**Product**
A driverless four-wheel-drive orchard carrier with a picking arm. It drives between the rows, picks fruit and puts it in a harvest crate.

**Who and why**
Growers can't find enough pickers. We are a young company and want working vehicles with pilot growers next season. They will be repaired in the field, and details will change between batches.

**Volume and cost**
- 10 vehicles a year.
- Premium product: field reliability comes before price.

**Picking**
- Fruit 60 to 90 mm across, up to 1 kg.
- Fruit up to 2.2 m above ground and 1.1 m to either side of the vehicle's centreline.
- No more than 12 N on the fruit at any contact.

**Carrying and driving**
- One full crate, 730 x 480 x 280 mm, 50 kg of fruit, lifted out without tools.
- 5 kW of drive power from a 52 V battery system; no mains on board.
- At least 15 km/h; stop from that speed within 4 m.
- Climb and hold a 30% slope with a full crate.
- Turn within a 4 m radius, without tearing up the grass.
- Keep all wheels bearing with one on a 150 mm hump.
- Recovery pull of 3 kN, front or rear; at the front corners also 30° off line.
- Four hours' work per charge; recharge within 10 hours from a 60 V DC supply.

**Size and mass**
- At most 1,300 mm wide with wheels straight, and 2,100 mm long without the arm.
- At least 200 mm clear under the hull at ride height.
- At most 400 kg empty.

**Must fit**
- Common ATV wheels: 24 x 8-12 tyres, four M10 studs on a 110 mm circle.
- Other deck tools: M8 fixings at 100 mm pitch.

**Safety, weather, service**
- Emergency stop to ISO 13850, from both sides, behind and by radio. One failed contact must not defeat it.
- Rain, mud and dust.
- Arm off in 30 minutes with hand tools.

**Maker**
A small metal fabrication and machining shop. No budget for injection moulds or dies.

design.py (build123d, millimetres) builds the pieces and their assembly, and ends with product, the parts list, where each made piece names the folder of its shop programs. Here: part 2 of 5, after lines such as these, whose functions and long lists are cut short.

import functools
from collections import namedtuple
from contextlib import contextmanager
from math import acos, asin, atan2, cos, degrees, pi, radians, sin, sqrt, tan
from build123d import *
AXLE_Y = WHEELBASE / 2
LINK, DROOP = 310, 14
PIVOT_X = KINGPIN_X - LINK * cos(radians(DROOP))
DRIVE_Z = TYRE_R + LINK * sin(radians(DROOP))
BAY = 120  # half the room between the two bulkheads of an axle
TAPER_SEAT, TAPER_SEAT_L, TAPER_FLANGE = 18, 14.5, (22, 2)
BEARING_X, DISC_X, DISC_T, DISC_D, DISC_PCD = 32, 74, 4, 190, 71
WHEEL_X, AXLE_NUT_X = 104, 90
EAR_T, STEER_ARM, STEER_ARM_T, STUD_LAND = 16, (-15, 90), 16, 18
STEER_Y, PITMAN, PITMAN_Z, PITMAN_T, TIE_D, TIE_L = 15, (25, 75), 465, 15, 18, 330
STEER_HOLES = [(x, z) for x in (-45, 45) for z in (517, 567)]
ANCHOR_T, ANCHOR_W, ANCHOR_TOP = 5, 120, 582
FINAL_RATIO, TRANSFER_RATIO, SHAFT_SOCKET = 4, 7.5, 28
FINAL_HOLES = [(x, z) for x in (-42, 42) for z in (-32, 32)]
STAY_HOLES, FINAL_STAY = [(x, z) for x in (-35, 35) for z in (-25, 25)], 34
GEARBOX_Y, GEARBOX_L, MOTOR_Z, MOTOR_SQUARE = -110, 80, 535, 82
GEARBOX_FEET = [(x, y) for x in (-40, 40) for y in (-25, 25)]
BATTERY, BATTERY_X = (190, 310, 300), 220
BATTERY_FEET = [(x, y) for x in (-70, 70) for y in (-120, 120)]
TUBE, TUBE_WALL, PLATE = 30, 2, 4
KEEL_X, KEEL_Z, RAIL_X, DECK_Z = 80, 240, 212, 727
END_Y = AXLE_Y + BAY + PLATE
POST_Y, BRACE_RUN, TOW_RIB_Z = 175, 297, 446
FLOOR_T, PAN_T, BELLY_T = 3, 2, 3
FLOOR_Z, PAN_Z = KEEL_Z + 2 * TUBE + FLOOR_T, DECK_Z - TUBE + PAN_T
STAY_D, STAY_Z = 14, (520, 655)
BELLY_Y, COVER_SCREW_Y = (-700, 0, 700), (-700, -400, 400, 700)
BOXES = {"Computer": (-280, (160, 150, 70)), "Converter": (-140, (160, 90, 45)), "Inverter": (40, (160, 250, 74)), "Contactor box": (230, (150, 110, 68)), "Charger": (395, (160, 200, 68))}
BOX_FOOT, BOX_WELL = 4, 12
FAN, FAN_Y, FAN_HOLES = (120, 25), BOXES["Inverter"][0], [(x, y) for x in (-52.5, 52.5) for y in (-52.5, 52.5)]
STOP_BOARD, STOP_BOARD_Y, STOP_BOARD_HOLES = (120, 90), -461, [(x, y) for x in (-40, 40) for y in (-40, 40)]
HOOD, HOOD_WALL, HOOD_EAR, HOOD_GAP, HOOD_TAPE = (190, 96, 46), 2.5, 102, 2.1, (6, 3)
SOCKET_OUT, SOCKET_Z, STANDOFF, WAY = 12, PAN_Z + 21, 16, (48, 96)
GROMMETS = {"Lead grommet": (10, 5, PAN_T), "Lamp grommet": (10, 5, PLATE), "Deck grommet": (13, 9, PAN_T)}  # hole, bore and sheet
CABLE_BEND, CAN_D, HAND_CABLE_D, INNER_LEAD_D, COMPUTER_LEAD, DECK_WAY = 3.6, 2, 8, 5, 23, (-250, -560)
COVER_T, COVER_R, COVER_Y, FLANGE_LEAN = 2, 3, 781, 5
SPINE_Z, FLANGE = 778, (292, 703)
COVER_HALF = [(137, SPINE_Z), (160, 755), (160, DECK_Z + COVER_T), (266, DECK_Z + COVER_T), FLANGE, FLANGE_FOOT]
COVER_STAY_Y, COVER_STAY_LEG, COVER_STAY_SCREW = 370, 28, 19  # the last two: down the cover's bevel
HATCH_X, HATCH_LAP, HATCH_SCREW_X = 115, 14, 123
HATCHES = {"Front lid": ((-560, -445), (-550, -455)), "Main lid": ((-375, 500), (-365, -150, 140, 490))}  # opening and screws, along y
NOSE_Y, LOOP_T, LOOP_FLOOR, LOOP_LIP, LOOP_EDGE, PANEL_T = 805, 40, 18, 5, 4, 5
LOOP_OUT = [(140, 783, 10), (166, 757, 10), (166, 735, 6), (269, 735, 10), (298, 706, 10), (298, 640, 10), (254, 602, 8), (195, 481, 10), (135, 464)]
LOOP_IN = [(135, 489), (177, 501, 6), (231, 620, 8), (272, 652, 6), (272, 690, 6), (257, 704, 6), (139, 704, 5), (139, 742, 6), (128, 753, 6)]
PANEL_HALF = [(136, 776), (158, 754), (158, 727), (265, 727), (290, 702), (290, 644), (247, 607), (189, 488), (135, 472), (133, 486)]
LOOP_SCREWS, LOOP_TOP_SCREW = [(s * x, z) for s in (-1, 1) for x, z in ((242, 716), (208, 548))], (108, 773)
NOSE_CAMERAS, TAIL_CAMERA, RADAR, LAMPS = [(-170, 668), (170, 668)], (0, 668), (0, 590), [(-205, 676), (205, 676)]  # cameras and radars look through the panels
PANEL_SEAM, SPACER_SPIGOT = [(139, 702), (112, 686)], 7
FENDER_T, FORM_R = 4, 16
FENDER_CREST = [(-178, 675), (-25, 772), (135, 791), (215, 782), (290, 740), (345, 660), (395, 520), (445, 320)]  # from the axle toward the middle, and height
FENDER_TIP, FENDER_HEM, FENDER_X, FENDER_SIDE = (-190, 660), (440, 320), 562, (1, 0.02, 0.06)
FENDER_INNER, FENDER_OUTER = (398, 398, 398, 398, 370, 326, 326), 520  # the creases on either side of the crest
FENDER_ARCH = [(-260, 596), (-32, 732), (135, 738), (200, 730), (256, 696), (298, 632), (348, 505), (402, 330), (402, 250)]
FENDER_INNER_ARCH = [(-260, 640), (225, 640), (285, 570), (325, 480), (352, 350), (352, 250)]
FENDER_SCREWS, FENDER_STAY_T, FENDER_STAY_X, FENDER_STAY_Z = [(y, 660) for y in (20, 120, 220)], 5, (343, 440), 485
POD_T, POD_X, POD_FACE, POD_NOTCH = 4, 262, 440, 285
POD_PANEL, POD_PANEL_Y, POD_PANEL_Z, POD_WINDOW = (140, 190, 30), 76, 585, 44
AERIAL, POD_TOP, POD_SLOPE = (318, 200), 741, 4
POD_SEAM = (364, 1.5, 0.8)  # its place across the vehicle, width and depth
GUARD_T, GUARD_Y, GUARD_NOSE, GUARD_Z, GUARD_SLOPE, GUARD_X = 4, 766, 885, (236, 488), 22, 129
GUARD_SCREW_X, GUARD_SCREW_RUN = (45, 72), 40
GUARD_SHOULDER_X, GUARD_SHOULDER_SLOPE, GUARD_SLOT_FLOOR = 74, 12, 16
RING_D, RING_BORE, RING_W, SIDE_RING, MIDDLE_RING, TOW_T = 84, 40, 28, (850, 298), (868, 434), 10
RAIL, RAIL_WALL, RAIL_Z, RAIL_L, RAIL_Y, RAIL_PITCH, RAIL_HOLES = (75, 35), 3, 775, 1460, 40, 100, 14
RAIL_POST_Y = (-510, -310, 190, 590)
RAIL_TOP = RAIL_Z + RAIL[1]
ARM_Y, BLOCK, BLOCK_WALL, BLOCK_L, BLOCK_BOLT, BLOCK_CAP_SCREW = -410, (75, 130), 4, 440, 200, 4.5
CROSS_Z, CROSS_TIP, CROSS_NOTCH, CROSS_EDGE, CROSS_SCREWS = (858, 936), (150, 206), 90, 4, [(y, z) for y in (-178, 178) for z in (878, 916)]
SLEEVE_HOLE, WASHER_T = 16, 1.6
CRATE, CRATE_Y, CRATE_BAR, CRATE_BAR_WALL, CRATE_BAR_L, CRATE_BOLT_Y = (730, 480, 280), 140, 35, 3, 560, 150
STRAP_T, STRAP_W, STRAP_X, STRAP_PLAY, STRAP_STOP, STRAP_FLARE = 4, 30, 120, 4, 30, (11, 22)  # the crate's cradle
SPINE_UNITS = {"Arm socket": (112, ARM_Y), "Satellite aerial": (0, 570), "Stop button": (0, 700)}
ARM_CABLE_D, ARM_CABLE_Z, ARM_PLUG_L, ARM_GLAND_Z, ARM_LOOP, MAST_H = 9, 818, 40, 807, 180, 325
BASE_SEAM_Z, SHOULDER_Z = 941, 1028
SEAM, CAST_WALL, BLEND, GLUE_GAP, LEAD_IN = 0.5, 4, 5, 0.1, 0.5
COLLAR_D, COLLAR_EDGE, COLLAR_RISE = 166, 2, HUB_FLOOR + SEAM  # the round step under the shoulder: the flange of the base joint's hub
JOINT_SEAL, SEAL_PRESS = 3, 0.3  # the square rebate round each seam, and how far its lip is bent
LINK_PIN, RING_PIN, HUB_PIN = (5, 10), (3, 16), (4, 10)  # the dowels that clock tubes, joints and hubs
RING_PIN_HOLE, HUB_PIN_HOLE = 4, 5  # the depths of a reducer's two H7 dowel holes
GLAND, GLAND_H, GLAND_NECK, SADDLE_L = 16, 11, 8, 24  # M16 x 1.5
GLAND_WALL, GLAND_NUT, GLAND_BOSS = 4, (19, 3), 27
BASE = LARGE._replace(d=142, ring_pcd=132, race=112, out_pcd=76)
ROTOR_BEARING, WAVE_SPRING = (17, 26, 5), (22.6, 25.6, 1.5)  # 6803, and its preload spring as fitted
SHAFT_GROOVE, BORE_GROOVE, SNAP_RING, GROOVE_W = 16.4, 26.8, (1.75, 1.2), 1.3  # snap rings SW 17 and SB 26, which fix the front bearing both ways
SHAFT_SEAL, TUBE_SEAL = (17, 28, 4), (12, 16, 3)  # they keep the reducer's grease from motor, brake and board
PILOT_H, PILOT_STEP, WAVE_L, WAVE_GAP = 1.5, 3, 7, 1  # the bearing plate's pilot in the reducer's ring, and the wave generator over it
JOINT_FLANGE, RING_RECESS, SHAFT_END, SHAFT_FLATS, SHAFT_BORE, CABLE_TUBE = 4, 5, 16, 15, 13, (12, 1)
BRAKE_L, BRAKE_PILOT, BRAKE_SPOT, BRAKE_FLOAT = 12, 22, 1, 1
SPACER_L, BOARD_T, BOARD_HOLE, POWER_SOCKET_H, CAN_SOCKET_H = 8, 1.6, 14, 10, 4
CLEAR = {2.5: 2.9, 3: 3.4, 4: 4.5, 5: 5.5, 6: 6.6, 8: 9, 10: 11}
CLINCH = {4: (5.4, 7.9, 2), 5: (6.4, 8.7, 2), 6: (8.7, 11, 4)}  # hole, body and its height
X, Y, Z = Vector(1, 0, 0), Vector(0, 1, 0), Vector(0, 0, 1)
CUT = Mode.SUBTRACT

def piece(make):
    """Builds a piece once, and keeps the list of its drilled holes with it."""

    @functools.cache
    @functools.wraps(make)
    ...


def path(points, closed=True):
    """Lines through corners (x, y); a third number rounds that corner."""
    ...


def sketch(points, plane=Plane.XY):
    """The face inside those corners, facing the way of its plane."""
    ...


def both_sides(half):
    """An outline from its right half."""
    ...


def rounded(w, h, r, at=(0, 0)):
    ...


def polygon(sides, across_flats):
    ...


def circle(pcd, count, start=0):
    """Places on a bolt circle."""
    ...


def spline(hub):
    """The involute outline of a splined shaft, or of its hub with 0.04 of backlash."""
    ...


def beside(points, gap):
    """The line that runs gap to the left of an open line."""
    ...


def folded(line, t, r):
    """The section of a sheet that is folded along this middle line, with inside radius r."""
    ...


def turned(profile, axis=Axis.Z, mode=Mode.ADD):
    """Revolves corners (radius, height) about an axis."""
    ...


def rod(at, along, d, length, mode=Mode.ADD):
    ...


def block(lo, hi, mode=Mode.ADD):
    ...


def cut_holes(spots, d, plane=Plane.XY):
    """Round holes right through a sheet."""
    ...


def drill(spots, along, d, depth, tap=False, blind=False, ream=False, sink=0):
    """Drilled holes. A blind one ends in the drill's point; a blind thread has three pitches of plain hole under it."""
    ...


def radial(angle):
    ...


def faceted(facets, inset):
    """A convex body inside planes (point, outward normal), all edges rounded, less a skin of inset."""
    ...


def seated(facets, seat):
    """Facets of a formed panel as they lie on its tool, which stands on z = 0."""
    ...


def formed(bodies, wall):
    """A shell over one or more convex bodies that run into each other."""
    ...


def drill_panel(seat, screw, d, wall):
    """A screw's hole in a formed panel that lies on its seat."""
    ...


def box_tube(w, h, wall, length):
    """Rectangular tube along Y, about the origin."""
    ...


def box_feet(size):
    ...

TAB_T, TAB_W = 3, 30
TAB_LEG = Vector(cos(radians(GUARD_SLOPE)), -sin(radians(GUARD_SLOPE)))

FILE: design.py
@piece
def make_toe_block():
    """Welded to the toe anchor; it holds the rear tie rods where the pitman arm holds the front ones."""
    with BuildPart() as p:
        x, y = PITMAN[0], STEER_Y + PITMAN[1]
        extrude(sketch(both_sides([(x + STUD_LAND, y - STUD_LAND, 15), (ANCHOR_W / 2 - 6, BAY - ANCHOR_T)])), PITMAN_T)
        drill([(s * x, y, PITMAN_T) for s in (-1, 1)], -Z, TAPER_SEAT, PITMAN_T + 1, ream=True)
    return p.part


@piece
def make_steering_case():
    """Worm gearbox with its motor and angle encoder; z = 0 is the top of the pitman arm."""
    with BuildPart() as p:
        wall, base = BAY - STEER_Y, PITMAN_Z + PITMAN_T
        turned([(0, 14), (24, 14), (24, 34), (58, 34, 5), (58, 90, 5), (30, 90), (30, 108, 3), (0, 108)])
        block((-30, 0, 40), (30, wall - 12, 84))
        block((-58, wall - 14, 24), (58, wall, 100))
        turned([(0, 45), (20, 45), (20, -35), (37, -40), (37, -125, 8), (0, -125)], Axis((52, 0, 62), Y))
        turned([(0, 10), (12.55, 10), (12.55, 48), (30, 48), (30, 76), (0, 76)], mode=CUT)
        drill([(x, wall, z - base) for x, z in STEER_HOLES], -Y, 8, 15, tap=True)
    return p.part


@piece
def make_steering_shaft():
    with BuildPart() as p:
        turned([(0, 0), (12.5, 0), (12.5, 48.1), (29, 48.1), (29, 75.9), (0, 75.9)])
        extrude(sketch(spline(False)), 0.5 - PITMAN_T)
        drill([(0, 0, 0.5 - PITMAN_T)], Z, 8, 22, tap=True, blind=True)
    return p.part


BRAKE_Z = (STEER_HOLES[0][1] + STEER_HOLES[1][1]) / 2


@piece
def make_brake_actuator():
    """Motor, ball screw and tandem master cylinder with its reservoir."""
    with BuildPart() as p:
        z = BRAKE_Z
        extrude(sketch(rounded(118, 76, 8, (0, z)), Plane.XZ), -55)
        rod((-24, 55, z), Y, 62, 95)
        rod((34, 55, z), Y, 34, 120)
        extrude(sketch(rounded(40, 60, 10, (34, 120)), Plane.XY.offset(z + 12)), 50)
        drill([(x, 0, z) for x, z in STEER_HOLES], Y, 8, 18, tap=True, blind=True)
    return p.part


# ---------------------------------------------------------------- drive line

BELL_R, CAGE_R, RACE_R = 33, 27, 18


def bell():
    """The cup of a constant-velocity joint, open toward -Z."""
    Sphere(BELL_R)
    rod((0, 0, 24), Z, 40, BEARING_X - 24)
    block((-40, -40, -40), (40, 40, -9), CUT)
    Sphere(CAGE_R + 0.05, mode=CUT)


@piece
def make_outer_joint():
    with BuildPart() as p:
        bell()
        block((-40, -40, BEARING_X), (40, 40, 40), CUT)
        extrude(sketch(spline(False), Plane.XY.offset(BEARING_X)), AXLE_NUT_X - BEARING_X - 4)
        rod((0, 0, AXLE_NUT_X - 4), Z, 16, 29)
    return p.part


FINAL_X = 80  # from the middle of a final drive to the ends of its side gears


@piece
def make_inner_joint():
    with BuildPart() as p:
        bell()
        rod((0, 0, 30), Z, 32, PIVOT_X - FINAL_X - 30)
        extrude(sketch(spline(False), Plane.XY.offset(PIVOT_X - FINAL_X)), SHAFT_SOCKET)
    return p.part


@piece
def make_joint_cage():
    with BuildPart() as p:
        Sphere(CAGE_R)
        Sphere(RACE_R + 0.05, mode=CUT)
        block((-40, -40, -7), (40, 40, 7), Mode.INTERSECT)
    return p.part


@piece
def make_half_shaft():
    """The bar with its two inner races and boots."""
    with BuildPart() as p:
        folds = [(35, 10), (37.5, 12), (32, 24), (27, 31), (29, 35), (22, 41), (26, 47), (18, 54), (22, 60), (15, 67), (18, 72), (13, 78), (13, 86)]
        half = [(0, 0), (8, 0), (8, 38), (25, 26), (32, 14), *folds, (10.5, 86)]
        turned(half + [(r, LINK - z) for r, z in reversed(half)])
        with Locations((0, 0, 0), (0, 0, LINK)):
            Sphere(RACE_R)
    return p.part


@piece
def make_final_drive_case():
    with BuildPart() as p:
        half = [(0, FINAL_X - 2), (36, FINAL_X - 2), (40, 48), (66, 40, 8), (72, 6)]
        turned(half + [(c[0], -c[1], *c[2:]) for c in reversed(half)], Axis.X)
        rod((0, 30, 0), Y, 70, BAY - 42)
        extrude(sketch(rounded(108, 88, 12), Plane.XZ.offset(14 - BAY)), -14)
        extrude(sketch(rounded(90, 68, 10), Plane.XZ.offset(40)), BAY - FINAL_STAY - 40)
        rod((-FINAL_X, 0, 0), X, 40.1, 2 * FINAL_X, CUT)
        rod((-30, 0, 0), X, 100, 60, CUT)
        rod((0, 0, 0), Y, 38.1, BAY, CUT)
        rod((0, 69.9, 0), Y, 52.1, 16.2, CUT)
        drill([(x, BAY, z) for x, z in FINAL_HOLES], -Y, 8, 15, tap=True)
        drill([(x, FINAL_STAY - BAY, z) for x, z in STAY_HOLES], Y, 8, 15, tap=True, blind=True)
    return p.part


@piece
def make_side_gear():
    with BuildPart() as p:
        turned([(0, 6), (20, 6), (44, 29.9), (20, 29.9), (20, FINAL_X), (0, FINAL_X)])
        extrude(sketch(spline(True), Plane.XY.offset(FINAL_X)), -SHAFT_SOCKET - 2, mode=CUT)
    return p.part


@piece
def make_drive_pinion():
    with BuildPart() as p:
        turned([(0, 22), (6.5, 22), (19, 34.5), (19, 70), (26, 70), (26, 86), (19, 86), (19, BAY), (0, BAY)])
        extrude(sketch(spline(True), Plane.XY.offset(BAY)), -SHAFT_SOCKET, mode=CUT)
    return p.part


def propeller_length(end):
    """From the floor of the gearbox's socket to that of the final drive at the front (-1) or the rear (1)."""
    return AXLE_Y - BAY - end * GEARBOX_Y - GEARBOX_L / 2 + 2 * SHAFT_SOCKET - 1


@piece
def make_propeller_shaft(end):
    with BuildPart() as p:
        length, cross = propeller_length(end), SHAFT_SOCKET + 36
        for face in (Plane.XY, Plane((0, 0, length), x_dir=X, z_dir=-Z)):
            extrude(sketch(spline(False), face), SHAFT_SOCKET)
            rod(face.offset(SHAFT_SOCKET).origin, face.z_dir, 30, 12)
            for way, across in ((-1, X), (1, Y)):
                fork = Plane(face.offset(cross).origin, x_dir=across, z_dir=across.cross(face.z_dir * way))
                extrude(sketch(both_sides([(23, 26, 12), (23, -9), (15, -9), (15, 16, 4)])[::-1], fork), 10, both=True)
                rod(fork.origin - across * 24, across, 14, 48)
        boot = [(19 + 3 * (k % 2), cross + 70 + 7 * k) for k in range(9)]
        turned([(0, cross + 24), (12, cross + 24), (19, cross + 34), *boot, (16, cross + 130), (16, length - cross - 32), (12, length - cross - 24), (0, length - cross - 24)])
    return p.part


GEAR_R = (62, MOTOR_Z - DRIVE_Z - 62.2)


@piece
def make_gearbox_case():
    with BuildPart() as p:
        side = Plane.XZ
        extrude(sketch(both_sides([(60, FLOOR_Z), (72, DRIVE_Z, 40), (102, MOTOR_Z - 102, 25), (102, MOTOR_Z + 102, 25)]), side), GEARBOX_L / 2, both=True)
        for z, r in zip((DRIVE_Z, MOTOR_Z), GEAR_R):
            rod((0, -14, z), Y, 2 * r + 4, 28, CUT)
        rod((0, -GEARBOX_L / 2, DRIVE_Z), Y, 40.1, GEARBOX_L, CUT)
        rod((0, 0, MOTOR_Z), Y, 40.1, GEARBOX_L, CUT)
        drill([(x, y, FLOOR_Z) for x, y in GEARBOX_FEET], Z, 8, 20, tap=True, blind=True)
        drill([(x * MOTOR_SQUARE, GEARBOX_L / 2, MOTOR_Z + z * MOTOR_SQUARE) for x in (-1, 1) for z in (-1, 1)], -Y, 8, 18, tap=True, blind=True)
    return p.part


@piece
def make_gearbox_shaft(output):
    with BuildPart() as p:
        rod((0, 0, -13.9), Z, 2 * GEAR_R[not output], 27.8)
        for end in (-1, 1) if output else (1,):
            rod((0, 0, 0), Z * end, 40, GEARBOX_L / 2)
            extrude(sketch(spline(True), Plane.XY.offset(end * GEARBOX_L / 2)), -end * SHAFT_SOCKET, mode=CUT)
    return p.part


def motor_terminals(side):
    """The lid of a terminal box: the phases on one side, encoder and brake on the other."""
    out = radial(-90 + 45 * side)
    return Plane(out * 104 + Z * 102, x_dir=Z.cross(out), z_dir=out)


@piece
def make_traction_stator():
    with BuildPart() as p:
        extrude(sketch(rounded(196, 196, 20)), 12)
        fins = [(r, 20 + 12 * k + z) for k in range(10) for r, z in ((88, 0), (98, 2), (98, 5), (88, 7))]
        turned([(0, 12), (88, 12), *fins, (88, 150, 6), (62, 150), (62, 200, 6), (0, 200)])
        for s in (-1, 1):
            extrude(sketch(rounded(40, 64, 6), motor_terminals(s)), -22)
        turned([(0, 0), (14.05, 0), (14.05, 25), (56, 25), (56, 135), (14.05, 135), (14.05, 180), (0, 180)], mode=CUT)
        drill([(x * MOTOR_SQUARE, y * MOTOR_SQUARE, 12) for x in (-1, 1) for y in (-1, 1)], -Z, CLEAR[8], 13)
    return p.part


@piece
def make_traction_rotor():
    with BuildPart() as p:
        turned([(0, 0), (14, 0), (14, 25.1), (55, 25.1), (55, 134.9), (14, 134.9), (14, 178), (0, 178)])
        extrude(sketch(spline(False)), 2 - SHAFT_SOCKET)
    return p.part


# ---------------------------------------------------------------- electrics

@piece
def make_battery():
    with BuildPart() as p:
        w, l, h = BATTERY
        extrude(sketch(rounded(w, l, 14)), h - 24)
        extrude(sketch(rounded(w - 8, l - 8, 10), Plane.XY.offset(h - 24)), 24)
        for y in (-40, 40):
            rod((0, y, h), Z, 26, 14)
        drill([(*c, 0) for c in BATTERY_FEET], Z, 8, 20, tap=True, blind=True)
    return p.part


@piece
def make_box(name):
    """A sealed unit with cooling ribs, a keyed socket on each side, and wells outside its seal for screws from above."""
    with BuildPart() as p:
        w, l, h = size = BOXES[name][1]
        rib, count = (38, 21) if name == "Inverter" else (8, 7)
        extrude(sketch(rounded(w, l, 8)), h - rib)
        with Locations((0, 0, h - rib / 2)), GridLocations(w / (count + 1), 1, count, 1):
            Box(3, l - 8, rib)
        if name == "Inverter":  # the fan blows down into the ribs, and the lid leads its air along them
            extrude(sketch(rounded(FAN[0] + 6, FAN[0] + 6, 0), Plane.XY.offset(SPINE_Z - FAN[1] - 2 - PAN_Z)), FAN[1], mode=CUT)
        for s in (-1, 1):
            x, half = s * (w / 2 + SOCKET_OUT - 7), min(l / 2 - 8, WAY[1] / 2 - 4)
            block((x - 7, -half, 10), (x + 7, half, 32))
        drill([(*c, h) for c in box_feet(size)], -Z, BOX_WELL, h - BOX_FOOT)
        drill([(*c, 0) for c in box_feet(size)], Z, CLEAR[5], BOX_FOOT + 1)
    return p.part


@piece
def make_fan():
    with BuildPart() as p:
        w, h = FAN
        extrude(sketch(rounded(w, w, 6)), -h)
        rod((0, 0, 0), -Z, w - 4, h, CUT)
        rod((0, 0, -3), -Z, 44, h - 3)
        for a in (45, 135):
            rod(radial(a) * -w / 2 + Z * (2.5 - h), radial(a), 4, w)
        drill([(*c, 0) for c in FAN_HOLES], -Z, 4, 10, tap=True, blind=True)
    return p.part


@piece
def make_stop_board():
    with BuildPart() as p:
        extrude(sketch(rounded(*STOP_BOARD, 3)), BOARD_T)
        cut_holes(STOP_BOARD_HOLES, 3.2)
    return p.part


def hood_outline(inset):
    return sketch(rounded(HOOD[0] - 2 * inset, HOOD[1] - 2 * inset, 6 - inset))


@piece
def make_stop_hood():
    """Keeps the weather off the stop board. Its feet stop the screws when the foam is squeezed by 30%"""
    with BuildPart() as p:
        h = HOOD[2]
        extrude(Pos(0, 0, HOOD_GAP) * hood_outline(0), h - HOOD_GAP)
        for s in (-1, 1):
            block((s * HOOD_EAR - 8, -8, HOOD_GAP), (s * HOOD_EAR + 8, 8, 6))
            rod((s * HOOD_EAR, 0, 0), Z, 12, HOOD_GAP)
        extrude(hood_outline(HOOD_WALL), h - HOOD_WALL, mode=CUT)
        cut_holes([(s * HOOD_EAR, 0) for s in (-1, 1)], CLEAR[4])
    return p.part


@piece
def make_hood_seal():
    with BuildPart() as p:
        wide, t = HOOD_TAPE
        extrude(hood_outline(-0.5), t)
        extrude(hood_outline(wide - 0.5), t, mode=CUT)
    return p.part


@piece
def make_way_grommet():
    with BuildPart() as p:
        for grow, z, h in ((2, 0, 2), (0, -PAN_T, PAN_T), (0.5, -PAN_T - 1, 1), (-2, -4, 7)):
            extrude(sketch(rounded(WAY[0] + 2 * grow, WAY[1] + 2 * grow, 10 + grow), Plane.XY.offset(z)), h, mode=CUT if grow < 0 else Mode.ADD)
    return p.part


@piece
def make_grommet(name):
    """Its flange lies on z = 0, and a barb catches under the sheet."""
    with BuildPart() as p:
        hole, bore, t = GROMMETS[name]
        r, a = hole / 2, bore / 2
        turned([(a, 2, 0.8), (r + 2, 2, 0.8), (r + 2, 0), (r, 0), (r, -t), (r + 0.5, -t), (r - 0.5, -t - 2), (a, -t - 2)])
    return p.part


PANEL_HEADS = {"Stop button": [(14, 0), (14, 22), (9, 22), (9, 30), (20, 30), (20, 43, 7), (0, 45)], "Socket": [(19, 0), (19, 12, 2), (13, 12), (13, 16, 2), (0, 16)],
               "Key switch": [(16, 0), (16, 8, 2), (10, 8), (10, 12, 1), (0, 12)], "Arm socket": [(17, 0), (17, 3), (13, 3), (13, 16), (0, 16)], "Radar": [(30, 0), (30, 20, 4), (0, 20)],
               "Satellite aerial": [(20, 0), (20, 8), (8, 20), (8, MAST_H - 24), (30, MAST_H - 20), (30, MAST_H - 3, 10), (0, MAST_H)],
               "Camera": [(19, 0), (19, 14, 2), (15, 14), (12, 19, 8), (0, 20)], "Ranger": [(17, 0), (17, 9, 3), (12, 9), (12, 7), (0, 7)]}


@piece
def make_panel_unit(name):
    """A device with an M20 x 1.5 neck."""
    with BuildPart() as p:
        turned([(0, -26), (10, -26), (10, 0), *PANEL_HEADS[name]])
    return p.part


@piece
def make_arm_plug():
    """Lifts off through the pedestal's notch; its cable leaves toward -X."""
    with BuildPart() as p:
        z = ARM_CABLE_Z - SPINE_Z
        turned([(13, 6), (16, 6), (16, 22), (12, 24), (12, z + 11, 6), (0, z + 11), (0, 16), (13, 16)])
        turned([(0, 0), (9, 0), (9, -ARM_PLUG_L + 4), (6.5, -ARM_PLUG_L), (0, -ARM_PLUG_L)], Axis((0, 0, z), X))
    return p.part


@piece
def make_whip_aerial():
    with BuildPart() as p:
        turned([(0, -16), (4, -16), (4, 0), (8, 0), (7, 8), (3, 12), (2.5, 60, 1), (0, 60)])
    return p.part


@piece
def make_stop_receiver():
    """Hangs under a pod's roof on the stud of its aerial"""
    with BuildPart() as p:
        extrude(sketch(rounded(50, 72, 6, (0, -24))), -28)
        drill([(0, 0, 0)], -Z, 8, 15, tap=True, blind=True)
    return p.part


@piece
def make_tail_lamp():
    with BuildPart() as p:
        extrude(sketch(rounded(104, 34, 10)), 12)
        fillet(p.faces().sort_by(Axis.Z)[-1].edges(), 4)
        rod((0, 0, 0), -Z, 8, 17)
    return p.part


# ---------------------------------------------------------------- bodywork

COVER_FOLD = beside(both_sides(COVER_HALF[::-1]), COVER_T / 2)
FLANGE_OUT = Vector(cos(radians(FLANGE_LEAN)), 0, -sin(radians(FLANGE_LEAN)))


def on_flange(side, y, z):
    """A place on the outside of the top cover's side flange, facing out."""
    return Plane((side * (FLANGE[0] + (z - FLANGE[1]) * tan(radians(FLANGE_LEAN))), y, z), x_dir=Y, z_dir=(side * FLANGE_OUT.X, 0, FLANGE_OUT.Z))


BEVEL_TOP = Vector(COVER_HALF[3][0], 0, COVER_HALF[3][1])
BEVEL_DOWN = (Vector(FLANGE[0], 0, FLANGE[1]) - BEVEL_TOP).normalized()
BEVEL_SCREW = Plane(BEVEL_TOP + BEVEL_DOWN * COVER_STAY_SCREW, x_dir=Y, z_dir=BEVEL_DOWN.cross(Y))
COVER_STAY_FOLD = beside([(RAIL_X + TUBE / 2, BEVEL_TOP.Z), COVER_HALF[3], tuple(BEVEL_TOP + BEVEL_DOWN * COVER_STAY_LEG)[::2]], -COVER_T - TAB_T / 2)


@piece
def make_cover_stay():
    """Carries the cover's overhang beside each fender"""
    with BuildPart() as p:
        extrude(sketch(folded(COVER_STAY_FOLD, TAB_T, TAB_T), Plane.XZ), TAB_W, both=True)
        drill([BEVEL_SCREW.offset(-COVER_T).origin], -BEVEL_SCREW.z_dir, 5, TAB_T + 1, tap=True)
    return p.part


def hatch_screws(name):
    return [(s * HATCH_SCREW_X, y) for s in (-1, 1) for y in HATCHES[name][1]]


@piece
def make_lid(name):
    """Opens the electrics' bay while rails and arm stay on; the crate's cradle comes off first"""
    with BuildPart() as p:
        start, end = HATCHES[name][0]
        extrude(sketch(rounded(2 * HATCH_X + 30, end - start + 2 * HATCH_LAP, 8, (0, (start + end) / 2))), COVER_T)
        cut_holes(hatch_screws(name), CLEAR[4])
        if start < FAN_Y < end:
            cut_holes([(x, FAN_Y + y) for x, y in FAN_HOLES], CLEAR[4])
            rows, wide = [10 * k for k in range(-5, 6)], 7  # a grille that keeps fingers out
            extrude([sketch(rounded(2 * round(sqrt((FAN[0] / 2 - 4) ** 2 - y * y)), wide, 3, (0, FAN_Y + y))) for y in rows], COVER_T, mode=CUT)
    return p.part


@piece
def make_top_cover():
    with BuildPart() as p:
        extrude(sketch(folded(COVER_FOLD, COVER_T, COVER_R), Plane.XZ), COVER_Y, both=True)
        deck = Plane.XY.offset(DECK_Z)
        for s in (-1, 1):
            block((s * 284 - 26, -POD_NOTCH, 600), (s * 284 + 26, POD_NOTCH, 750), CUT)
            cut_holes([(s * RAIL_X, y) for y in RAIL_POST_Y], 34, deck)
            cut_holes([(s * RAIL_X, y) for y in COVER_SCREW_Y], 5.5, deck)
            cut_holes([(s * LOOP_TOP_SCREW[0], e * LOOP_TOP_SCREW[1]) for e in (-1, 1)], 3.2, Plane.XY.offset(SPINE_Z))
            for y, z in FENDER_SCREWS:
                cut_holes([(e * (AXLE_Y - y), 0) for e in (-1, 1)], CLINCH[6][0], on_flange(s, 0, z))
            cut_holes([(e * COVER_STAY_Y, 0) for e in (-1, 1)], 5.5, Plane(Rot(0, 0, 90 - 90 * s) * BEVEL_SCREW.location))
        cut_holes(SPINE_UNITS.values(), 20.5, Plane.XY.offset(SPINE_Z))
        for name, ((start, end), _) in HATCHES.items():
            extrude(sketch(rounded(2 * HATCH_X, end - start, 12, (0, (start + end) / 2)), Plane.XY.offset(SPINE_Z)), -COVER_T, mode=CUT)
            cut_holes(hatch_screws(name), CLINCH[4][0], Plane.XY.offset(SPINE_Z))
        drill([(*DECK_WAY, DECK_Z + COVER_T)], -Z, GLAND + 0.5, COVER_T + 1)
    return p.part


def loop_rebate():
    return Face(path(both_sides([(100, 454), *LOOP_OUT[::-1][1:]])).offset_2d(-LOOP_LIP))


@piece
def make_loop():
    """The white frame of nose and tail; its front is z = LOOP_T, and the rebate behind takes the panel and the end of the cover."""
    with BuildPart() as p:
        extrude(sketch(both_sides(LOOP_OUT[::-1])[::-1] + both_sides(LOOP_IN)), LOOP_T)
        chamfer(p.faces().sort_by(Axis.Z)[-1].edges(), LOOP_EDGE)
        extrude(loop_rebate(), LOOP_T - LOOP_FLOOR, dir=Z, mode=CUT)
        drill([(*c, LOOP_T - LOOP_FLOOR) for c in LOOP_SCREWS], Z, 3.8, 14.5, blind=True)
        drill([(s * LOOP_TOP_SCREW[0], LOOP_OUT[0][1], LOOP_TOP_SCREW[1] - NOSE_Y + LOOP_T) for s in (-1, 1)], -Y, 4.5, LOOP_LIP + 1)
    return p.part


SEAM_LINE, SEAM_DEPTH = both_sides(PANEL_SEAM), 0.3


@piece
def make_end_panel(tail):
    """Smoked acrylic: cameras and radar look through it. The seam under the nose's brow is engraved."""
    with BuildPart() as p:
        extrude(sketch(both_sides(PANEL_HALF)), PANEL_T)
        cut_holes(LOOP_SCREWS, 5.5)
        if tail:
            cut_holes(LAMPS, CLEAR[8])
        else:
            extrude(sketch(beside(SEAM_LINE, 0.3) + beside(SEAM_LINE, -0.3)[::-1], Plane.XY.offset(PANEL_T)), -SEAM_DEPTH, mode=CUT)
    return p.part


PANEL_GAP = NOSE_Y - LOOP_FLOOR - PANEL_T - END_Y


@piece
def make_spacer(outside, bore, length):
    with BuildPart() as p:
        turned([(bore / 2, 0), (outside / 2, 0), (outside / 2, length), (bore / 2, length)])
    return p.part

@piece
def make_panel_spacer():
    """The ribs of its spigot hold it in the bulkhead until its screw comes."""
    with BuildPart() as p:
        r = SPACER_SPIGOT / 2 + 0.04
        turned([(2.65, 0.5 - PLATE), (r - 0.4, 0.5 - PLATE), (r, 1.5 - PLATE), (r, 0), (7, 0), (7, PANEL_GAP), (2.65, PANEL_GAP)])
    return p.part


def fender_seat(hand):
    """The plane through tip and hem, on which a fender's tool stands."""
    return Plane((0, hand * FENDER_TIP[0], FENDER_TIP[1]), x_dir=X, z_dir=(0, hand * (FENDER_TIP[1] - FENDER_HEM[1]), FENDER_HEM[0] - FENDER_TIP[0]))


def fender_facets(hand):
    tip = (362, *FENDER_CREST[0])
    facets = [(on_flange(1, 0, 660).origin, -FLANGE_OUT), ((FENDER_X, 20, 740), FENDER_SIDE),  # the two side walls
              (tip, (0.43, -0.76, 0.47)), ((335, *tip[1:]), (-0.55, -0.7, 0.44)), (tip, (0, -1, 0.62)), ((304, -128, 660), (-1, -0.25, 0.2)),  # the point
              ((FENDER_X, 290, 660), (1, 0.45, -0.17)), ((296, 330, 560), (-1, 0.1, 0.02))]  # the skirt narrows
    for k, (a, b, inner) in enumerate(zip(FENDER_CREST, FENDER_CREST[1:], FENDER_INNER)):
        up = Vector(0, a[1] - b[1], b[0] - a[0]).normalized()
        facets += [((0, *a), up), ((inner, *a), up - X * 0.8), ((FENDER_OUTER, *a), up + X * 0.9)][: 3 if k else 1]
    flip = lambda v: Vector(Vector(v).X, hand * Vector(v).Y, Vector(v).Z)
    return seated([(flip(p), flip(n)) for p, n in facets], fender_seat(hand))


def fender_arch(hand, outer):
    """The plane and the line to which a side wall is trimmed, square to the wall across from it."""
    across = FLANGE_OUT if outer else Vector(FENDER_SIDE[0], hand * FENDER_SIDE[1], FENDER_SIDE[2]).normalized()
    plane = Plane((FENDER_X if outer else FLANGE[0], 0, FLANGE[1]), x_dir=Y - across * across.Y, z_dir=across)
    arch = [(hand * y, z - FLANGE[1]) for y, z in (FENDER_ARCH if outer else FENDER_INNER_ARCH)]
    return Plane(fender_seat(hand).location.inverse() * plane.location), [arch[0], *[(*c, 12) for c in arch[1:-1]], arch[-1]]


def fender_offcut(hand, outer):
    plane, arch = fender_arch(hand, outer)
    return Solid.extrude(sketch(arch, plane.offset(-185 if outer else -100)), plane.z_dir * (270 if outer else 200))


def fender_skirt(hand):
    """The outside of the lowest facet, at the height of the stay's screws."""
    (y0, z0), (y1, z1) = FENDER_CREST[-2:]
    y = y0 + (y1 - y0) * (FENDER_STAY_Z - z0) / (z1 - z0)
    return Plane((0, hand * y, FENDER_STAY_Z), x_dir=X, z_dir=(0, hand * (z0 - z1), y1 - y0))


def fender_screws(hand):
    """Their seats, facing the wheel: three to the cover's flange, two to the stay."""
    skirt = fender_skirt(hand).offset(-FENDER_T)
    return [on_flange(1, hand * y, z).offset(FENDER_T) for y, z in FENDER_SCREWS] + [Plane(skirt.origin + X * x, x_dir=X, z_dir=-skirt.z_dir) for x in FENDER_STAY_X]


@piece
def make_fender(hand):
    with BuildPart() as p:
        formed([fender_facets(hand)], FENDER_T)
        add([fender_offcut(hand, outer) for outer in (True, False)], mode=CUT)
        for screw in fender_screws(hand):
            drill_panel(fender_seat(hand), screw, CLEAR[6], FENDER_T)
    return p.part


@piece
def make_fender_stay():
    """Holds a fender's skirt from the frame's brace, so that the cover's flange takes no bending"""
    with BuildPart() as p:
        root, tip = RAIL_X + TUBE / 2, FENDER_STAY_X[-1] + 13
        extrude(sketch([(root, -72), (root + 20, -72, 10), (FENDER_STAY_X[0] + 10, -22, 40), (tip, -12, 8), (tip, 12, 8), (FENDER_STAY_X[0] - 20, 12, 20), (root + 20, -38, 10), (root, -38)]), FENDER_STAY_T)
        drill([(x, 0, FENDER_STAY_T) for x in FENDER_STAY_X], -Z, 6, FENDER_STAY_T + 1, tap=True)
    return p.part


POD_SEAT = Plane((POD_X, 0, 0), x_dir=Y, z_dir=X)
POD_UP = Vector(sin(radians(POD_SLOPE)), 0, cos(radians(POD_SLOPE)))
POD_WINDOWS = [(s * POD_PANEL_Y, POD_PANEL_Z + k * POD_WINDOW) for s in (-1, 1) for k in (1, -1)]


def aerial_foot(hand):
    return Plane((AERIAL[0], hand * AERIAL[1], POD_TOP - (AERIAL[0] - POD_X) * tan(radians(POD_SLOPE))), x_dir=Y.cross(POD_UP), z_dir=POD_UP)


def pod_facets():
    facets = [((POD_FACE, 0, 0), X), ((POD_X, 0, POD_TOP), POD_UP), ((POD_FACE, 0, 692), (1, 0, 1.1)), ((POD_FACE, 0, 478), (1, 0, -0.5)), ((POD_X, 0, 284), (0.08, 0, -1))]
    for s in (-1, 1):
        facets += [((POD_X, s * 182, 300), (0.07, s, -0.21)), ((POD_FACE, s * 205, 600), (1, s * 1.1, -0.1)), ((POD_X, s * 250, POD_TOP), (0.3, s, 0.8))]
    return seated(facets, POD_SEAT)


def pod_seam_floor():
    """The section that the seam's cutter leaves."""
    x, wide, deep = POD_SEAM
    return faceted(pod_facets(), deep).intersect(Face.make_rect(2000, 2000, Plane.XY.offset(x - POD_X + wide / 2))).faces()[0]


@piece
def make_side_pod(hand):
    with BuildPart() as p:
        formed([pod_facets()], POD_T)
        (x, wide, _), face = POD_SEAM, POD_FACE - POD_X
        slab = Solid.make_box(600, POD_TOP, wide, Plane((-300, 0, x - POD_X)))
        add(slab - Solid.extrude(Pos(0, 0, -wide) * pod_seam_floor(), Z * 2 * wide), mode=CUT)
        drill([(s * POST_Y, z, face) for s in (-1, 1) for z in STAY_Z], -Z, CLEAR[6], POD_T + 1.5)
        drill([(*c, face) for c in POD_WINDOWS], -Z, 20.5, POD_T + 1.5)
        drill_panel(POD_SEAT, aerial_foot(hand), CLEAR[8], POD_T)
    return p.part


@piece
def make_pod_panel():
    """A guard round two sunken windows."""
    with BuildPart() as p:
        w, h, t = POD_PANEL
        loft([sketch(rounded(w, h, 26)), sketch(rounded(w - 16, h - 16, 20), Plane.XY.offset(t))])
        for s in (-1, 1):
            loft([sketch(rounded(w - 48, 62, 14, (0, s * POD_WINDOW)), Plane.XY.offset(4)), sketch(rounded(w - 36, 70, 16, (0, s * (POD_WINDOW - 2))), Plane.XY.offset(t))], mode=CUT)
        cut_holes([(0, -POD_WINDOW), (0, POD_WINDOW)], 20.6)
    return p.part


GUARD_SEAT = Plane((0, -GUARD_Y, 0), x_dir=X, z_dir=-Y)
GUARD_SLOT = rounded(RING_W + 6, 2 * RING_D, 10, (0, MIDDLE_RING[1] + RING_D / 2 - 1.5))


def guard_tabs():
    """Where each tab's fold meets the end bulkhead, under the guard's roof (1) or over its floor (-1)."""
    rise = (GUARD_Y - END_Y) * tan(radians(GUARD_SLOPE)) - GUARD_T / cos(radians(GUARD_SLOPE))
    return [Plane((s * x, -END_Y, z + up * rise), x_dir=-Y, z_dir=X * -up) for x, z, up in zip(GUARD_SCREW_X, GUARD_Z, (-1, 1)) for s in (-1, 1)]


def guard_screws():
    out = Z.cross(TAB_LEG)
    return [Plane(tab.from_local_coords(TAB_LEG * GUARD_SCREW_RUN + out * GUARD_T), z_dir=tab.from_local_coords(out) - tab.origin) for tab in guard_tabs()]


def guard_bodies():
    """The nose, and the shoulder that rises on each side of its roof."""
    s, c = sin(radians(GUARD_SLOPE)), cos(radians(GUARD_SLOPE))
    rim, brow = (0, -GUARD_Y, GUARD_Z[1]), GUARD_Z[1] - (GUARD_NOSE - GUARD_Y) * s / c
    front, shoulders = [((0, -GUARD_NOSE, 0), -Y)], []
    facets = [*front, (rim, (0, -s, c)), ((0, -GUARD_Y, GUARD_Z[0]), (0, -s, -c)), ((0, -GUARD_NOSE, 335), (0, -0.8, -0.55))]
    for side in (-1, 1):
        flank = [((side * GUARD_X, -GUARD_Y, 0), (side, -0.07, 0)), ((side * 72, -GUARD_NOSE, 335), (side * 0.55, -0.8, -0.22))]
        facets += [*flank, ((side * GUARD_X, -GUARD_Y, 310), (side, -0.15, -0.55))]
        ramp = ((side * GUARD_SHOULDER_X, -GUARD_NOSE, brow), (-side, -0.25, 0.9))
        behind = [(Vector(point) - Vector(normal).normalized() * 2, normal) for point, normal in front + flank]
        shoulders.append([*behind, ramp, (rim, Z.rotate(Axis.X, GUARD_SHOULDER_SLOPE)), ((0, 0, 370), -Z)])
    return [seated(body, GUARD_SEAT) for body in (facets, *shoulders)]


@piece
def make_nose_guard():
    with BuildPart() as p:
        formed(guard_bodies(), GUARD_T)
        extrude(sketch(GUARD_SLOT, Plane.XY.offset(GUARD_SLOT_FLOOR)), GUARD_NOSE - GUARD_Y, mode=CUT)
        for screw in guard_screws():
            drill_panel(GUARD_SEAT, screw, CLEAR[6], GUARD_T)
    return p.part


# ---------------------------------------------------------------- rails, arm mount and crate

RAIL_STATIONS = [(k - (RAIL_HOLES - 1) / 2) * RAIL_PITCH for k in range(RAIL_HOLES)]


@piece
def make_rail():
    with BuildPart() as p:
        w, h = RAIL
        box_tube(w, h, RAIL_WALL, RAIL_L)
        drill([(0, y, h / 2) for y in RAIL_STATIONS], -Z, SLEEVE_HOLE, RAIL_WALL + 1)
        drill([(0, y, -h / 2) for y in RAIL_STATIONS], Z, CLEAR[8], RAIL_WALL + 1)
        for s in (-1, 1):
            drill([(s * w / 2, y + RAIL_PITCH / 2, 0) for y in RAIL_STATIONS[:-1]], X * -s, 8, RAIL_WALL + 1)
    return p.part


def plug(w, h, wall, depth):
    """A hollow spigot for the end of a box tube, toward -Z."""
    extrude(sketch(rounded(w - 2 * wall - 0.3, h - 2 * wall - 0.3, wall)), -depth)
    extrude(sketch(rounded(w - 2 * wall - 5, h - 2 * wall - 5, 2)), -depth, mode=CUT)


@piece
def make_rail_plug():
    with BuildPart() as p:
        extrude(sketch(rounded(*RAIL, 1.5 * RAIL_WALL)), 14)
        chamfer(p.faces().sort_by(Axis.Z)[-1].edges(), 4)
        plug(*RAIL, RAIL_WALL, 15)
    return p.part


@piece
def make_arm_block():
    with BuildPart() as p:
        w, h = BLOCK
        box_tube(w, h, BLOCK_WALL, BLOCK_L)
        drill([(0, s * BLOCK_BOLT, -h / 2) for s in (-1, 1)], Z, CLEAR[8], BLOCK_WALL + 1)
        drill([(-w / 2, y, z - RAIL_TOP - h / 2) for y, z in CROSS_SCREWS], X, CLEAR[8], BLOCK_WALL + 1)
        drill([(-w / 2, s * (BLOCK_L / 2 - BLOCK_CAP_SCREW), 0) for s in (-1, 1)], X, 3.2, BLOCK_WALL + 1)
        drill([(w / 2, y, z - RAIL_TOP - h / 2) for y, z in CROSS_SCREWS], -X, 15, BLOCK_WALL + 1)
    return p.part


@piece
def make_block_cap():
    with BuildPart() as p:
        w, h = BLOCK
        side = lambda t: [(-h / 2 + t, 0), (h / 2 - t, 0), (h / 2 - t, 8 - t), (5, 46 - t), (-h / 2 + t, 46 - t)]
        extrude(sketch(rounded(w, h, 1.5 * BLOCK_WALL)), 46)
        extrude(sketch(side(0), Plane.YZ), w, both=True, mode=Mode.INTERSECT)
        plug(w, h, BLOCK_WALL, 9)
        extrude(sketch(side(6.5), Plane.YZ), w / 2 - 6.5, both=True, mode=CUT)
        for s in (-1, 1):
            block((s * (w / 2 - 10) - 5, -4, -9), (s * (w / 2 - 10) + 5, 4, 0))
            rod((s * (w / 2 - BLOCK_WALL), 0, -BLOCK_CAP_SCREW), X * -s, 2.3, 12, CUT)
    return p.part


def seat_depth(size):
    """From a joint's output face to the shoulder that it is screwed to."""
    return size.length + size.extra + 2 * JOINT_FLANGE


def ring_places(size):
    return circle(size.ring_pcd, size.ring_screws, 180 / size.ring_screws)


def ring_pin(size):
    return size.ring_pcd / 2, 0


def hub_pin(size):
    return circle(size.out_pcd, 1, 180 / size.out_screws)[0]


def joint_mouth(r, face, rebate=JOINT_SEAL):
    """The rebate of a seal round a bore, and one chamfer that leads into both."""
    turned([(0, 1), (r + rebate + LEAD_IN, 1), (r + rebate + LEAD_IN, 0), (r, -rebate - LEAD_IN), (0, -rebate - LEAD_IN)], Axis(face.origin, face.z_dir), CUT)
    if rebate:
        rod(face.origin, -face.z_dir, 2 * (r + rebate), rebate, CUT)


CROSS_X = RAIL_X - BLOCK[0] / 2
CROSS_POCKET, BASE_BORE, BASE_COVER_SCREWS = 72, 100, circle(116, 3, 30)


def cross_pockets():
    return [[(sx * x, sy * y, 9.5) for x, y in ((22, 94), (94, 26), (CROSS_X - 28, 124), (CROSS_X - 28, 176))] for sx in (-1, 1) for sy in (-1, 1)]


@piece
def make_pedestal():
    with BuildPart() as p:
        low, high = CROSS_Z
        near, far = CROSS_TIP
        half = [(CROSS_X, -far), (CROSS_X, -near), (CROSS_NOTCH, 0, 10), (CROSS_X, near), (CROSS_X, far)]
        extrude(sketch([(0, -CROSS_NOTCH, 10), *half, (0, CROSS_NOTCH, 10), *[(-c[0], *c[1:]) for c in reversed(half)]], Plane.XY.offset(low)), high - low)
        chamfer(p.faces().sort_by(Axis.Z)[-1].edges(), CROSS_EDGE)
        r, seat, top = BASE.d / 2 + 0.02, BASE_SEAM_Z - seat_depth(BASE), BASE_SEAM_Z - SEAM
        rod((0, 0, high), Z, COLLAR_D, top - high)
        rod((0, 0, seat), Z, 2 * r, top - seat, CUT)
        joint_mouth(r, Plane.XY.offset(top))
        rod((0, 0, low), Z, BASE_BORE, 80, CUT)
        drill([(*c, low) for c in BASE_COVER_SCREWS], Z, 4, 10, tap=True, blind=True)
        for pocket in cross_pockets():
            extrude(sketch(pocket, Plane.XY.offset(low)), CROSS_POCKET, mode=CUT)
        ring_holes(BASE, Plane.XY.offset(BASE_SEAM_Z))
        for s in (-1, 1):
            drill([(s * CROSS_X, y, z) for y, z in CROSS_SCREWS], X * -s, 8, 18, tap=True, blind=True)
    return p.part


def gland_seat(face, pocket):
    """The hole for a gland or a socket, and behind it a pocket that keeps its nut from turning."""
    rod(face.origin, -face.z_dir, GLAND + 0.4, GLAND_WALL, CUT)
    extrude(sketch(polygon(6, GLAND_NUT[0] + 0.4), face.offset(-GLAND_WALL)), -pocket, mode=CUT)


BASE_GLAND = Plane((0, BASE_BORE / 2 + 2, ARM_GLAND_Z - CROSS_Z[0]), x_dir=X, z_dir=Y)


@piece
def make_base_cover():
    """Shuts the pedestal under the base joint's plugs, and takes the arm's cable in from behind"""
    with BuildPart() as p:
        r, floor = BASE_BORE / 2, BASE_GLAND.origin.Z - 16
        turned([(0, floor), (r - 7, floor, 6), (r - 3, -3), (r + 14, -3), (r + 14, 0), (r - 0.3, 0), (r - 0.3, 2), (r - 1.3, 3), (0, 3)])
        rod(BASE_GLAND.origin, -Y, GLAND_BOSS, 20)
        turned([(0, floor + 2.5), (r - 9.5, floor + 2.5, 4), (r - 5, 3), (0, 3)], mode=CUT)
        gland_seat(BASE_GLAND, 15)
        cut_holes(BASE_COVER_SCREWS, CLEAR[4])
    return p.part


@piece
def make_crate_bar():
    with BuildPart() as p:
        box_tube(CRATE_BAR, CRATE_BAR, CRATE_BAR_WALL, CRATE_BAR_L)
        drill([(0, s * RAIL_X, CRATE_BAR / 2) for s in (-1, 1)], -Z, SLEEVE_HOLE, CRATE_BAR_WALL + 1)
        drill([(0, s * RAIL_X, -CRATE_BAR / 2) for s in (-1, 1)], Z, CLEAR[8], CRATE_BAR_WALL + 1)
    return p.part


def strap_fold(across):
    """A strap's middle line under the crate's floor: across the vehicle on a bar, or along it under both."""
    x, low = CRATE[not across] / 2 + STRAP_PLAY + STRAP_T / 2, -STRAP_T / 2 - (CRATE_BAR + STRAP_T) * (not across)
    return both_sides([(x + STRAP_FLARE[0], STRAP_STOP + STRAP_FLARE[1]), (x, STRAP_STOP), (x, low)])[::-1]


@piece
def make_crate_strap(across):
    """The crate drops in between the flared ends, and lifts out full."""
    with BuildPart() as p:
        extrude(sketch(folded(strap_fold(across), STRAP_T, STRAP_T), Plane.XZ), STRAP_W / 2, both=True)
        if across:
            cut_holes([(s * RAIL_X, 0) for s in (-1, 1)], SLEEVE_HOLE)
    return p.part


@piece
def make_crate():
    with BuildPart() as p:
        w, l, h = CRATE
        extrude(sketch(rounded(w, l, 18)), h)
        extrude(sketch(rounded(w - 12, l - 12, 12), Plane.XY.offset(6)), h, mode=CUT)
        for plane, reach, groups in ((Plane.XZ, l, (-272, -102, 102, 272)), (Plane.YZ, w, (-140, 0, 140))):
            slots = [rounded(9, tall, 0, (g + (k - 2.5) * 20, z)) for g in groups for k in range(6) for z, tall in ((90, 58), (40, 18))]
            grips = [rounded(162, 36, 17, (x, h - 50)) for x in ((-180, 180) if plane == Plane.XZ else (0,))]
            extrude([sketch(s, plane) for s in slots + grips], reach, both=True, mode=CUT)
    return p.part


# ---------------------------------------------------------------- the arm's joints: the output faces +Z at z = 0

def stations(size):
    """Heights in a joint with a flat reducer: its back, both ends of the stator, both faces of the can's end wall, the brake's back and the board's back."""
    reducer = -size.length
    stator = reducer - 10
    wall = stator - size.stack - 3
    back = wall - ROTOR_BEARING[2] - WAVE_SPRING[2] - 2
    return reducer, stator, stator - size.stack, wall, back, back - BRAKE_L, back - BRAKE_L - SPACER_L - BOARD_T


def front_stations(size):
    """Heights at the reducer's end of the rotor's shaft: the wave generator's back, the shaft seal's back, and both faces of the front bearing."""
    pilot = PILOT_H - size.length
    seal = pilot - SHAFT_SEAL[2]
    bearing = seal - 0.9 - GROOVE_W
    return pilot + WAVE_GAP, seal, bearing, bearing - ROTOR_BEARING[2]


def pilot_d(size):
    return size.out_d + 2 * PILOT_STEP


def brake_places(size):
    return circle(size.board_pcd, 3)


def out_places(size):
    return circle(size.out_pcd, size.out_screws)


def board_places(size):
    return circle(size.board_pcd, 3, 90)


def motor_leads(size):
    return [(k * size.lead_pitch, 6 - size.board / 2) for k in (-1, 0, 1)]


def brake_lead(size):
    return 12, 9 - size.board / 2


def can_plug(size):
    return size.plug - 1.7, size.board / 4 - 3.4


@piece
def make_reducer_ring(size):
    """Circular spline and outer race of the crossed-roller bearing, with the lip seal. The H7 recess in its back is true to the teeth."""
    with BuildPart() as p:
        r, out, race, pilot, back = size.d / 2, size.out_d / 2, size.race / 2, pilot_d(size) / 2, -size.length - size.extra
        turned([(race + 0.05, -RING_RECESS), (r - 0.5, -RING_RECESS), (r, -RING_RECESS - 0.5), (r, back), (pilot + 0.3, back), (pilot, back + 0.3), (pilot, back + PILOT_H + 0.5), (out - 3, back + PILOT_H + 0.5),
                (out - 3, -16.1), (race + 3.05, -16.1), (race + 3.05, -7.9), (race + 0.05, -7.9)])
        drill([(*c, -RING_RECESS) for c in ring_places(size)], -Z, CLEAR[size.ring_screw], -back)
        if size.extra:
            drill([(*c, -RING_RECESS) for c in ring_places(size)], -Z, HEADS["ISO4762"][size.ring_screw][0] + 0.6, size.extra)
        rod((*ring_pin(size), back), Z, RING_PIN[0], RING_PIN_HOLE, CUT)
    return p.part


@piece
def make_reducer_cup(size):
    """Flexspline and inner race: the output."""
    with BuildPart() as p:
        out, race, back, bore = size.out_d / 2, size.race / 2, front_stations(size)[0] - size.extra, CABLE_TUBE[0] / 2 + 0.05
        turned([(bore, -3), (10, -3), (10, 0), (race, 0), (race, -8), (race + 3, -8), (race + 3, -16), (out - 3.1, -16), (out - 3.1, back), (out - 4, back), (out - 4, -16), (11.5, -16), (11.5, -13), (bore, -13)])
        drill([(*c, 0) for c in out_places(size)], -Z, size.out_screw, 11, tap=True, blind=True)
        rod((*hub_pin(size), 0), -Z, HUB_PIN[0], HUB_PIN_HOLE, CUT)
    return p.part


def double_d(z, height, play):
    """Cuts the bore for an end of the rotor's shaft, with its two flats."""
    section = Face(Wire.make_circle((SHAFT_END + play) / 2)) & Face.make_rect(SHAFT_FLATS + play, 2 * SHAFT_END)
    extrude(Pos(0, 0, z) * section.faces()[0], height, dir=Z, mode=CUT)


@piece
def make_wave_generator(size):
    """Tight all round on the shaft's end; its hub takes the seal that runs on the cable tube."""
    with BuildPart() as p:
        back, (_, seat, w) = front_stations(size)[0], TUBE_SEAL
        rod((0, 0, back), Z, size.out_d - 8.2, WAVE_L)
        rod((0, 0, back + WAVE_L), Z, seat + 5, w)
        double_d(back, WAVE_L, -0.03)
        rod((0, 0, back + WAVE_L), Z, seat, w, CUT)
    return p.part


@piece
def make_shaft_seal(bore, outside, w):
    """Its lip is at the top, toward the grease."""
    with BuildPart() as p:
        a, b = bore / 2, outside / 2 + 0.04
        turned([(a + 0.5, 0), (b - 0.3, 0), (b, 0.5), (b, w), (b - 0.8, w), (b - 0.8, 1), (a + 0.9, 1), (a + 0.6, w - 0.4), (a + 0.1, w - 0.4), (a - 0.15, w - 0.9), (a + 0.3, 1)])
    return p.part


@piece
def make_snap_ring(bore):
    with BuildPart() as p:
        b, t = SNAP_RING
        turned([(bore / 2, 0), (bore / 2 + b, 0), (bore / 2 + b, t), (bore / 2, t)])
        block((0, -1.5, 0), (bore, 1.5, t), CUT)
    return p.part


BEARING_SEAT, SLIDING_SEAT = ROTOR_BEARING[1] - 0.01, ROTOR_BEARING[1] + 0.02  # K7 in the plate; G7 in the can, where the bearing floats on its spring


def bearing_plate_profile(size):
    face, r, seat, mouth = -size.length, size.d / 2 - 0.1, BEARING_SEAT / 2, SHAFT_SEAL[1] / 2
    top, pilot, spigot = face + PILOT_H, pilot_d(size) / 2 - 0.005, size.stator / 2 + 0.03
    _, seal, _, shoulder = front_stations(size)
    return [(mouth + 0.4, top), (pilot - 0.3, top), (pilot, top - 0.3), (pilot, face), (r, face), (r, face - JOINT_FLANGE), (spigot, face - JOINT_FLANGE), (spigot, face - 6.5), (spigot - 0.5, face - 7),
            (seat + 2.3, face - 7), (seat + 2.3, shoulder - 1.5), (11.5, shoulder - 1.5), (11.5, shoulder), (seat, shoulder), (seat, seal - 0.2), (seat + 0.2, seal), (mouth, seal), (mouth, top - 0.4)]


@piece
def make_bearing_plate(size):
    """Its pilot holds the wave generator within 0.02 of the circular spline's axis."""
    with BuildPart() as p:
        turned(bearing_plate_profile(size))
        rod((0, 0, front_stations(size)[2]), Z, BORE_GROOVE, GROOVE_W, CUT)
        drill([(*c, -size.length) for c in ring_places(size)], -Z, CLEAR[size.ring_screw], JOINT_FLANGE + 1)
        drill([(*ring_pin(size), -size.length)], -Z, RING_PIN[0], JOINT_FLANGE + 1, ream=True)
    return p.part


def motor_can_profile(size):
    reducer, _, stator_end, wall, back, *_ = stations(size)
    top, bore, r, can, seat = reducer - JOINT_FLANGE, size.stator / 2 + 0.05, size.d / 2 - 0.02, size.can_d / 2, SLIDING_SEAT / 2
    return [(bore + 0.4, top), (r, top), (r, top - JOINT_FLANGE + 0.5), (r - 0.5, top - JOINT_FLANGE), (can, top - JOINT_FLANGE), (can, back + 0.5), (can - 0.5, back), (BRAKE_PILOT / 2, back), (BRAKE_PILOT / 2, back + 2),
            (seat, back + 2), (seat, wall - 0.3), (seat + 0.3, wall), (bore - 1.5, wall), (bore - 1.5, stator_end), (bore, stator_end), (bore, top - 0.4)]


@piece
def make_motor_can(size):
    with BuildPart() as p:
        reducer, _, _, wall, back, *_ = stations(size)
        turned(motor_can_profile(size))
        drill([(*c, reducer - JOINT_FLANGE) for c in ring_places(size)], -Z, CLEAR[size.ring_screw], JOINT_FLANGE + 1)
        drill([(*c, back) for c in brake_places(size)], Z, 3, 5.75, tap=True, blind=True)
        drill([(*ring_pin(size), reducer - JOINT_FLANGE)], -Z, RING_PIN[0], JOINT_FLANGE + 1, ream=True)
        drill([(*c, back) for c in motor_leads(size)], Z, size.lead + 0.5, wall - back + 1, sink=size.lead + 1.1)  # one for each of the motor's leads
    return p.part


def rotor_shaft_profile(size):
    _, stator, stator_end, wall, back, *_ = stations(size)
    end, journal, seat, bore = SHAFT_END / 2, ROTOR_BEARING[0] / 2 + 0.004, size.rotor[0] / 2 - 0.03, SHAFT_BORE / 2
    (foot, _), (wave, top) = shaft_ends(size)
    shoulder = front_stations(size)[3]
    return [(bore, top), (end - 0.4, top), (end, top - 0.8), (end, wave), (journal, wave - 1), (journal, shoulder), (9.8, shoulder), (9.8, stator - 2), (seat - 0.4, stator - 2), (seat, stator - 2.8),
            (seat, stator_end), (seat + 2, stator_end), (seat + 2, stator_end - 2), (9.8, stator_end - 2), (9.8, wall), (journal, wall), (journal, back), (end, back - 1), (end, foot + 0.8), (end - 0.4, foot), (bore, foot)]


def shaft_ends(size):
    """From where to where the flats run: for the brake's hub and the encoder's ring, and for the wave generator."""
    (*_, back, brake, _), wave = stations(size), front_stations(size)[0]
    return (brake - 5, back - 1), (wave, wave + WAVE_L)


@piece
def make_rotor_shaft(size):
    with BuildPart() as p:
        turned(rotor_shaft_profile(size))
        low = front_stations(size)[2]
        turned([(SHAFT_GROOVE / 2, low), (SHAFT_END, low), (SHAFT_END, low + GROOVE_W), (SHAFT_GROOVE / 2, low + GROOVE_W)], mode=CUT)
        for low, high in shaft_ends(size):
            for s in (-1, 1):
                block((s * (SHAFT_FLATS / 2 + 1) - 1, -SHAFT_END, low), (s * (SHAFT_FLATS / 2 + 1) + 1, SHAFT_END, high), CUT)
    return p.part


@piece
def make_stator(size):
    """Laminations under a potted winding head."""
    with BuildPart() as p:
        _, top, end, *_ = stations(size)
        bore, r = size.rotor[1] / 2 + 0.5, size.stator / 2
        turned([(bore, top - 3), (bore + 1.5, top - 3), (bore + 1.5, top, 1), (r - 2, top, 1), (r - 2, top - 3), (r, top - 3), (r, end), (bore, end)])
    return p.part


@piece
def make_rotor(size):
    with BuildPart() as p:
        _, top, end, *_ = stations(size)
        turned([(size.rotor[0] / 2, top - 2), (size.rotor[1] / 2, top - 2), (size.rotor[1] / 2, end), (size.rotor[0] / 2, end)])
    return p.part


@piece
def make_rotor_bearing(outer):
    with BuildPart() as p:
        bore, outside, w = ROTOR_BEARING
        race = [(10, 0.3), (11.2, 0.3), (11.2, 0), (outside / 2, 0)] if outer else [(9.95, 0), (bore / 2, 0)]
        half = [(9.4, 1.52), (10, 1.52), *race] if outer else [(9.38, 1.5), (9.95, 1.5), *race]
        turned(half + [(r, w - z) for r, z in reversed(half)])
    return p.part


@piece
def make_brake(size):
    """Coil, springs and armature; z = 0 lies on the can. It has a pilot and three screws of its own, and the board stands on its back."""
    with BuildPart() as p:
        r, disc, pilot = size.board / 2, size.board_pcd / 2 - 5.5, BRAKE_PILOT / 2 - 0.02
        turned([(9.5, 1.5), (pilot - 0.3, 1.5), (pilot, 1.2), (pilot, 0), (r, 0), (r, -BRAKE_L), (11.5, -BRAKE_L), (11.5, -4.6), (disc + 0.5, -4.6), (disc + 0.5, -1.9), (9.5, -1.9)])
        block((-size.lead_pitch - 2.5, -r, -BRAKE_L), (size.lead_pitch + 2.5, 8.2 - r, 0), CUT)
        drill([(*c, 0) for c in brake_places(size)], -Z, CLEAR[3], BRAKE_L + 1)
        drill([(*c, -BRAKE_L) for c in brake_places(size)], Z, 6, BRAKE_SPOT)
        drill([(*c, -BRAKE_L) for c in board_places(size)], Z, 2.5, 7.5, tap=True, blind=True)
    return p.part


@piece
def make_brake_rotor(size):
    """Floats on the shaft's flats, clear of its step and of the encoder's ring, so that both faces grip."""
    with BuildPart() as p:
        disc, front, length = size.board_pcd / 2 - 5.5, -1 - BRAKE_FLOAT, BRAKE_L - 2 * BRAKE_FLOAT
        turned([(0, front), (disc, front), (disc, -4.5), (11, -4.5), (11, front - length), (0, front - length)])
        double_d(front - length, length, 0.05)
    return p.part


@piece
def make_servo_board(size):
    with BuildPart() as p:
        rod((0, 0, 0), Z, size.board, BOARD_T)
        cut_holes([(0, 0)], BOARD_HOLE)
        cut_holes(board_places(size), 2.7)
        cut_holes(motor_leads(size), 2.15 if size.board > 60 else 1.15)
    return p.part


def cable_tube_length(size):
    return round(3 + size.extra - stations(size)[-1])


@piece
def make_cable_tube(size):
    """Turns with the output, carries its encoder ring and shields the cable from the rotor."""
    with BuildPart() as p:
        d, wall = CABLE_TUBE
        turned([(d / 2 - wall, 0), (d / 2, 0), (d / 2, cable_tube_length(size)), (d / 2 - wall, cable_tube_length(size))])
    return p.part


@piece
def make_encoder_ring(bore, outside):
    """A set screw holds it, so that it comes off to free the board or the brake."""
    with BuildPart() as p:
        turned([(bore / 2 + 0.02, 0), (outside / 2, 0), (outside / 2, 4), (bore / 2 + 0.02, 4)])
        drill([(outside / 2, 0, 2)], -X, 2.5, (outside - bore) / 2 + 0.4, tap=True)
    return p.part
